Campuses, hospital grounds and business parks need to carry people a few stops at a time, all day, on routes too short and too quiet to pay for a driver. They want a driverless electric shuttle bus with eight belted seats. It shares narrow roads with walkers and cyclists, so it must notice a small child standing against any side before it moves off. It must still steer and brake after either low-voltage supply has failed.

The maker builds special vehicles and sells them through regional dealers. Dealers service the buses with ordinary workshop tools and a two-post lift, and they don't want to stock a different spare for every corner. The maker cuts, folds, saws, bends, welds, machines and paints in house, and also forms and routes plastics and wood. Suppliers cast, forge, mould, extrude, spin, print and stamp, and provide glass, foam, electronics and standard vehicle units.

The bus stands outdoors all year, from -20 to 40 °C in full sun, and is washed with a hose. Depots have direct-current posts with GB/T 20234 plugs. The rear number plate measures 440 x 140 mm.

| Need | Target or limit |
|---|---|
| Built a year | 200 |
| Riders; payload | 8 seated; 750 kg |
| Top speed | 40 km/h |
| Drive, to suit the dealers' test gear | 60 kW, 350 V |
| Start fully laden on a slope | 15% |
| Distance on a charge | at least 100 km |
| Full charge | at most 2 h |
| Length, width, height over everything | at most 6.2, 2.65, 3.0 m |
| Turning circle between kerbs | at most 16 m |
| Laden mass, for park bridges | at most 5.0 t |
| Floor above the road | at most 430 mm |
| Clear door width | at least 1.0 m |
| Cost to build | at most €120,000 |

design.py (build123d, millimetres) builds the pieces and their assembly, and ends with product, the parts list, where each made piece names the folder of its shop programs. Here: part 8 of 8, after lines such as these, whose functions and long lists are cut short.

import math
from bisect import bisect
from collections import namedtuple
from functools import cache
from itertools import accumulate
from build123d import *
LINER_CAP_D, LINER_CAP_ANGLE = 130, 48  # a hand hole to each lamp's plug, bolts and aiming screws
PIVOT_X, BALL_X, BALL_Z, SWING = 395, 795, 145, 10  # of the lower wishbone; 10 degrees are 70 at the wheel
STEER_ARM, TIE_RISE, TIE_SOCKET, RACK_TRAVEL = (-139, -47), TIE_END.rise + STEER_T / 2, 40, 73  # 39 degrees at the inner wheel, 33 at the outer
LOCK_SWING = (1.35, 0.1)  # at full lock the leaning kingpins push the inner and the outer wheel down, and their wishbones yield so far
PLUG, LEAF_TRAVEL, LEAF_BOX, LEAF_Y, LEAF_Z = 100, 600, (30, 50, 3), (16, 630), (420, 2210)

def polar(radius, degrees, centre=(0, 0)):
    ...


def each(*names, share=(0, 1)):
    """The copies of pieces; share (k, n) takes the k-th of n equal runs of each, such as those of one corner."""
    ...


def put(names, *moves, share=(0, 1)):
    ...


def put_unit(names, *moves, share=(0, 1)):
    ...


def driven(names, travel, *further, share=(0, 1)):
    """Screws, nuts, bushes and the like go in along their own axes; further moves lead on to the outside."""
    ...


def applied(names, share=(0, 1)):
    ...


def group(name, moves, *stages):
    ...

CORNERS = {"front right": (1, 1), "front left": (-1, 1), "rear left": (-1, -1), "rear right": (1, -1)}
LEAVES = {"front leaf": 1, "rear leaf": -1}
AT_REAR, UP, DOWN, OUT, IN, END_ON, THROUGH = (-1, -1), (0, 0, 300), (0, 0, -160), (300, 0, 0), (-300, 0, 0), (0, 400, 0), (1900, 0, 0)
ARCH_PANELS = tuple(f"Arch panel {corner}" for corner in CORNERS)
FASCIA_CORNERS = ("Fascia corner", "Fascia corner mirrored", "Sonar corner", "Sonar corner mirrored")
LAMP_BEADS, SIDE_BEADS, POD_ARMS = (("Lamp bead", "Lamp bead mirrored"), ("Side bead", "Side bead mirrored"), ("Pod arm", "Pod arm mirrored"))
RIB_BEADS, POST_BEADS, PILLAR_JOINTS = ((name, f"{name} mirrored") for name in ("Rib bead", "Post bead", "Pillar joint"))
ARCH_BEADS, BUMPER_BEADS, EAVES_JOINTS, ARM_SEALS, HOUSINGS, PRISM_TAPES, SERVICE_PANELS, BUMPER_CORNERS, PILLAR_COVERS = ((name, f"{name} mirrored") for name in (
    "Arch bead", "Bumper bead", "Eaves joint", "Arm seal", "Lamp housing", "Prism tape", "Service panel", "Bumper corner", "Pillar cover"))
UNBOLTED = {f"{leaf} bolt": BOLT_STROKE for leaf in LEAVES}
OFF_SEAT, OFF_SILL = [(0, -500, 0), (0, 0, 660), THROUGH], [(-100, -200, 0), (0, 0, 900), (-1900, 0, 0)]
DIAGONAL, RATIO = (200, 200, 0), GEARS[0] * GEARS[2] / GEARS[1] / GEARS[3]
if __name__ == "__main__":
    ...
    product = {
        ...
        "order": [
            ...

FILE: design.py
            *group("master controller", [UP], put("Controller base", UP), driven("Standoff", -10), put("Controller board", UP), driven("Board screw", 10)), *put("Controller hood", UP), *driven("Hood screw", 15),
            # Each deck is welded to its stands and coated on the bench, and comes in through the door's opening
            *(step for k in range(2) for step in group(f"deck {k + 1}", [(0, 0, 5), (0, -2110, 0), THROUGH], put("Deck, Shelf stand", UP, share=(k, 2)), driven("Deck clinch nut", 10, share=(k, 2)))),
            *put("Sensor hub, Navigation unit, Deck entry, Rear deck entry", UP), *driven("Blind grommet, Charge grommet", 15), *driven("Deck bolt", 25),
            *driven("Deck nut", 135, (20, 0, 0), (0, -1000, 0)),
            *put("Deck filler", DIAGONAL), *put("Drain filler", (0, 0, -16), DIAGONAL), *applied("Deck bead"), *put("Deck gasket, Deck lid", (0, 0, 12), (0, -70, 0), UP, (0, 800, 0)), *driven("Deck lid screw", 300, (0, 800, 0)),
            *put("Charge inlet", OUT), *put_unit("Hinge foot, Hinge leaf", OUT), *driven("Inlet screw", 15),
            *(step for k in range(2) for step in put_unit("Plug rail, Plug block", DOWN, share=(k, 2))), *put_unit("Plug actuator, Plug rod", (0, 100, 0), DOWN), *driven("Bow screw", 55),
            *group("door drive", [(0, 0, -80), (-400, 0, 0), (0, 0, -80)], put("Door header", UP), driven("Wire post", 20), put_unit("Track rail, Track block", OUT),
                   group("hangers", [OUT], put_unit("Lead screw, Lead nut", UP),
                         *(group(f"{leaf} hanger", [UP], put("Hanger foot, Hanger arm, Hanger tab", OUT, share=(k, 2))) for k, leaf in enumerate(LEAVES)), driven("Nut screw", 100, DOWN)),
                   driven("Track block screw", 100, DOWN), put_unit("Door motor, Door rotor", END_ON), put("Screw bearing", END_ON), driven("Header screw", 20),
                   put("Plug fork", (-400, 0, 0)), driven("Fork screw", 300)),
            *driven("Plug block screw, Plug rod screw", 18, (120, 0, 0)),
            *(step for k in range(2) for step in group(f"roof plate {k + 1}", [UP], put("Roof plate, Drain stub", DOWN, share=(k, 2)))), *driven("Antenna, Antenna nut", 30),
            *applied("Joint bead"), *put("Cooler gasket, Air conditioner", UP), *driven("Cooler bolt", 115), *driven("Cooler nut", 25),
            *driven("Grommet, Roof grommet, Lead grommet, Brow grommet, Hose grommet", 15), *driven("Hump mount", 20), *put("Air duct", (0, 0, -500)),
            # Floor and skin
            *put("Floor board", (0, 0, 25), (0, -540, 0), (1900, 0, 0)), *put("Shelf", (0, -2110, 0), THROUGH),
            *put(", ".join(("Housing gasket", *HOUSINGS)), END_ON), *applied("Nose bead"), *put("Nose panel, Tail panel, Bumper absorber, Fascia absorber", END_ON), *put("Seam strip", (0, -5, 0), (0, 0, -40), END_ON), *applied(", ".join(BUMPER_BEADS)), *put("Front bumper, Rear bumper, Number plate", END_ON),
            *applied("Hump bead"), *put("Hump side, Hump cheek, Hump cheek mirrored, Hump end", UP), *put("Ridge strip", (0, 0, -5), (-40, 0, 0), UP), *applied("Gutter bead, Roof bead, Brow bead, Head bead"),
            *put("Roof strip, Roof strip mirrored, Roof cap", UP), *applied("Hoop bead, Waist bead, Bay bead, Skirt bead, Sill bead, Bowl bead"), *applied(", ".join(ARCH_BEADS)),
            *(step for k, (end, control) in enumerate((("front", "Outer button"), ("rear", "Outer release"))) for step in group(
                f"{end} kerb panel", [(450, 0, 0)], put(f"Arch panel {end} right", OUT), driven(control, 60), driven("Control nut", 40, share=(k, 2)))),
            *put(", ".join(ARCH_PANELS[1:3]), (450, 0, 0)), *put("Service panel, Service panel mirrored, Waist panel, Skirt flap, Skirt end, Skirt end mirrored, Pillar cover, Pillar cover mirrored, Cant cover, Cant cover mirrored", OUT),
            *applied("Cant joint, Pillar joint, Pillar joint mirrored, Eaves joint, Eaves joint mirrored"),
            *put(", ".join(FASCIA_CORNERS), DIAGONAL), *applied(", ".join(LAMP_BEADS)), *put("Bumper corner, Bumper corner mirrored, Lamp lens, Lamp lens mirrored, Prism tape, Prism tape mirrored, Reflector, Reflector mirrored", DIAGONAL),
            *driven("Sonar, Side camera", 60), *put("Liner cap", (0, *polar(-80, LINER_CAP_ANGLE)), (400, 0, 0)),
            *group("charge flap", [(1, 0, 0), OUT], put("Charge flap", OUT), put_unit("Flap lock, Lock core", OUT), put("Lock nut", IN)), *put("Lock cam, Cam screw", (-9, 0, 0), (0, 100, 0), (-400, 0, 0), (0, 600, 0)),
            # Sensor arms
            *put(", ".join(POD_ARMS), OUT), *driven("Pod dowel", -300, END_ON), *driven("Pod screw, Pod grommet", 300, END_ON), *put("Near lidar", DOWN), *driven("Near lidar screw", 15), *put("Pod hub", (0, 0, 120), OUT),
            *driven("Pod camera", 30), *driven("Camera nut", 22, (0, 0, 120)), *driven("Pod eye", 30),
            *(step for k in range(2) for step in group(f"lidar lid {k + 1}", [(0, 0, 1.2), OUT], put("Lidar lid, Top lidar", UP, share=(k, 2)), driven("Top lidar screw", 35, share=(k, 2)), put("Lid gasket, Lid spacer", DOWN, share=(k, 4)))),
            *(step for k in range(2) for step in group(f"pod lid {k + 1}", [(0, 0, 1.2), OUT], put("Pod lid", UP, share=(k, 2)), put("Lid gasket, Lid spacer", DOWN, share=(k + 2, 4)))), *driven("Lid dowel, Lid screw", 35),
            *applied(", ".join(ARM_SEALS)),
            # Cabin
            *put("Headliner", (0, 0, -500)), *put("End ceiling", (0, 0, -400), (0, -400, 0), THROUGH), *put("End lining", (0, -800, 0)),
            *put("Ceiling light, Display", (0, 0, -600), (0, 3600, 0)), *put("Dome camera, Cabin mirror", (0, -500, -300), THROUGH), *driven("Ceiling screw", 500, THROUGH),
            *put("Side lining", (0, 0, 58), (-600, 0, 0), (0, 0, 842), (0, 2000, 0)), *put("Bay lining", (-800, 0, 0), (0, 0, 950), (0, 3400, 0)), *put("Hammer, Shelf hatch", UP), *driven("Shelf screw", 300, (0, 800, 0)),
            *(step for k, corner in enumerate(CORNERS) for step in group(f"{corner} plinth", [(0, 0, 600)], put("Plinth", UP, share=(k, 4)), driven("Clinch nut", 10, share=(k, 4)))),
            *applied("Plinth bead"), *driven("Hatch, Hatch screw", 200, (0, 0, 1000), THROUGH), *put("Armrest", UP),
            *driven("Plinth screw", 40, *OFF_SEAT), *put("Seat pan, Seat belt, Belt buckle", (0, 0, 600), THROUGH), *driven("Seat screw, Belt bolt", 40, *OFF_SEAT),
            *put("Seat cushion", (0, -350, 0), UP), *put("Backrest", (0, -300, 64)), *put("Table", UP), *driven("Table screw", 80),
            # Door and glass
            *put("Threshold seal", OUT), *driven("Column bush", 30, (0, -300, 0), OUT),
            *(step for k, leaf in enumerate(LEAVES) for step in group(f"{leaf} column", [(0, -300, 0), OUT], put("Door column, Guide arm", OUT, share=(k, 2)))),
            *driven("Lower pivot", 30, IN, (0, -300, 0), (600, 0, 0)), *driven("Upper pivot, Fork roller, Guide pin-2, Guide pin-4", 35, (0, -300, 0), OUT),
            *driven("Stop button, Door release, Door button, Intercom, Control screw", 20, (0, -300, 0), OUT),
            *(step for k in range(2) for step in group(f"grab rail {k + 1}", [(-40, 0, 0), (0, -300, 0), (400, 0, 0)], put("Grab rail, Grab foot", OUT, share=(k, 2)))), *driven("Grab screw", 12, (0, -300, 0), OUT),
            *(step for k, leaf in enumerate(LEAVES) for own in [(k, 2)] for step in group(
                leaf, [OUT], put("Leaf head, Leaf stile, Lock stile, Leaf rail", OUT, share=own), put("Guide channel", IN, share=own),
                put_unit("Door lock, Lock plunger", (0, 0, -200), share=own), driven("Lock screw, Stile grommet", 15, share=own), applied("Door bead", own), put("Door panel, Door skirt", OUT, share=own),
                applied("Leaf bead", own), put("Door pane", OUT, share=own), put("Leaf lining, Sensitive edge, Trailing edge, Leaf seal", IN, share=own))),
            *driven("Hanger screw", 35, (0, 0, -500), (-1900, 0, 0)),
            *put("Door keeper", (0, 45, 0), (0, 0, 20), IN, *OFF_SILL[1:]), *driven("Keeper screw", 27, *OFF_SILL),
            *put("Guide roller", (0, -40, 0), (0, 0, -30), *OFF_SILL), *driven("Guide pin-1, Guide pin-3", 50, *OFF_SILL),
            *put("Cove, Cove mirrored", (0, 0, -60), (-130, 0, 0), (0, 0, -500), IN, (0, 2700, 0)), *driven("Cove screw", 500, IN, (0, 3000, 0)),
            *applied("Post bead, Post bead mirrored, Cowl bead, Screen bead, Side bead, Side bead mirrored, Centre bead"), *put("Screen", END_ON), *put("Side pane, Centre pane", OUT),
            # Service covers, battery and wheels
            *put("Outlet gasket, Hump top", UP), *driven("Sealing washer, Hump screw", 15),
            *(step for k, end in enumerate(("Front", "Rear")) for own in [(k, 2)] for step in group(
                f"{end.lower()} fascia", [END_ON], put(f"{end} fascia", END_ON), applied(", ".join(RIB_BEADS), own), put("Fascia rib", (0, -300, 0), share=own))),
            *driven("Plate lamp", 30), *driven("Fascia screw", 40, (0, 0, -300)),
            *put_unit("Traction battery, Service disconnect", DOWN), *driven("Pack bolt", 30),
            *(step for k in range(4) for step in put_unit("Wheel, Tyre", OUT, share=(k, 4))), *driven("Wheel bolt", 40), *put("Wheel cover", OUT), *driven("Cover screw", 20)],
        "show": [
            {"move": {"rear right wheel": 360}, "seconds": 1.5},
            {"move": UNBOLTED, "seconds": 0.2},
            {"move": {"door plug": PLUG}, "seconds": 0.5},
            {"move": dict.fromkeys(LEAVES, LEAF_TRAVEL), "seconds": 1},
            {"move": {f"{corner} suspension": SWING / 2 for corner in CORNERS}, "seconds": 0.4},
            {"move": {**dict.fromkeys(LEAVES, 0), **{f"{corner} suspension": 0 for corner in CORNERS}}, "seconds": 1},
            {"move": {"door plug": 0, "steering": RACK_TRAVEL, "front left suspension": LOCK_SWING[0], "front right suspension": LOCK_SWING[1]}, "seconds": 0.7},
            {"move": {**dict.fromkeys(UNBOLTED, 0), "steering": -RACK_TRAVEL, "front left suspension": LOCK_SWING[1], "front right suspension": LOCK_SWING[0]}, "seconds": 0.9},
            {"move": {"steering": 0, "front left suspension": 0, "front right suspension": 0, "rear right wheel": 720}, "seconds": 1.5}],
        "carries": [{"on": each("Seat cushion"), "newtons": 5900}, {"on": each("Floor board"), "newtons": 1500}],
        "spec": {"size": [5550, None, 2650], "grams": 3300000, "volts": 350, "watts": 60000, "use": "vehicle, outdoor"},
    }
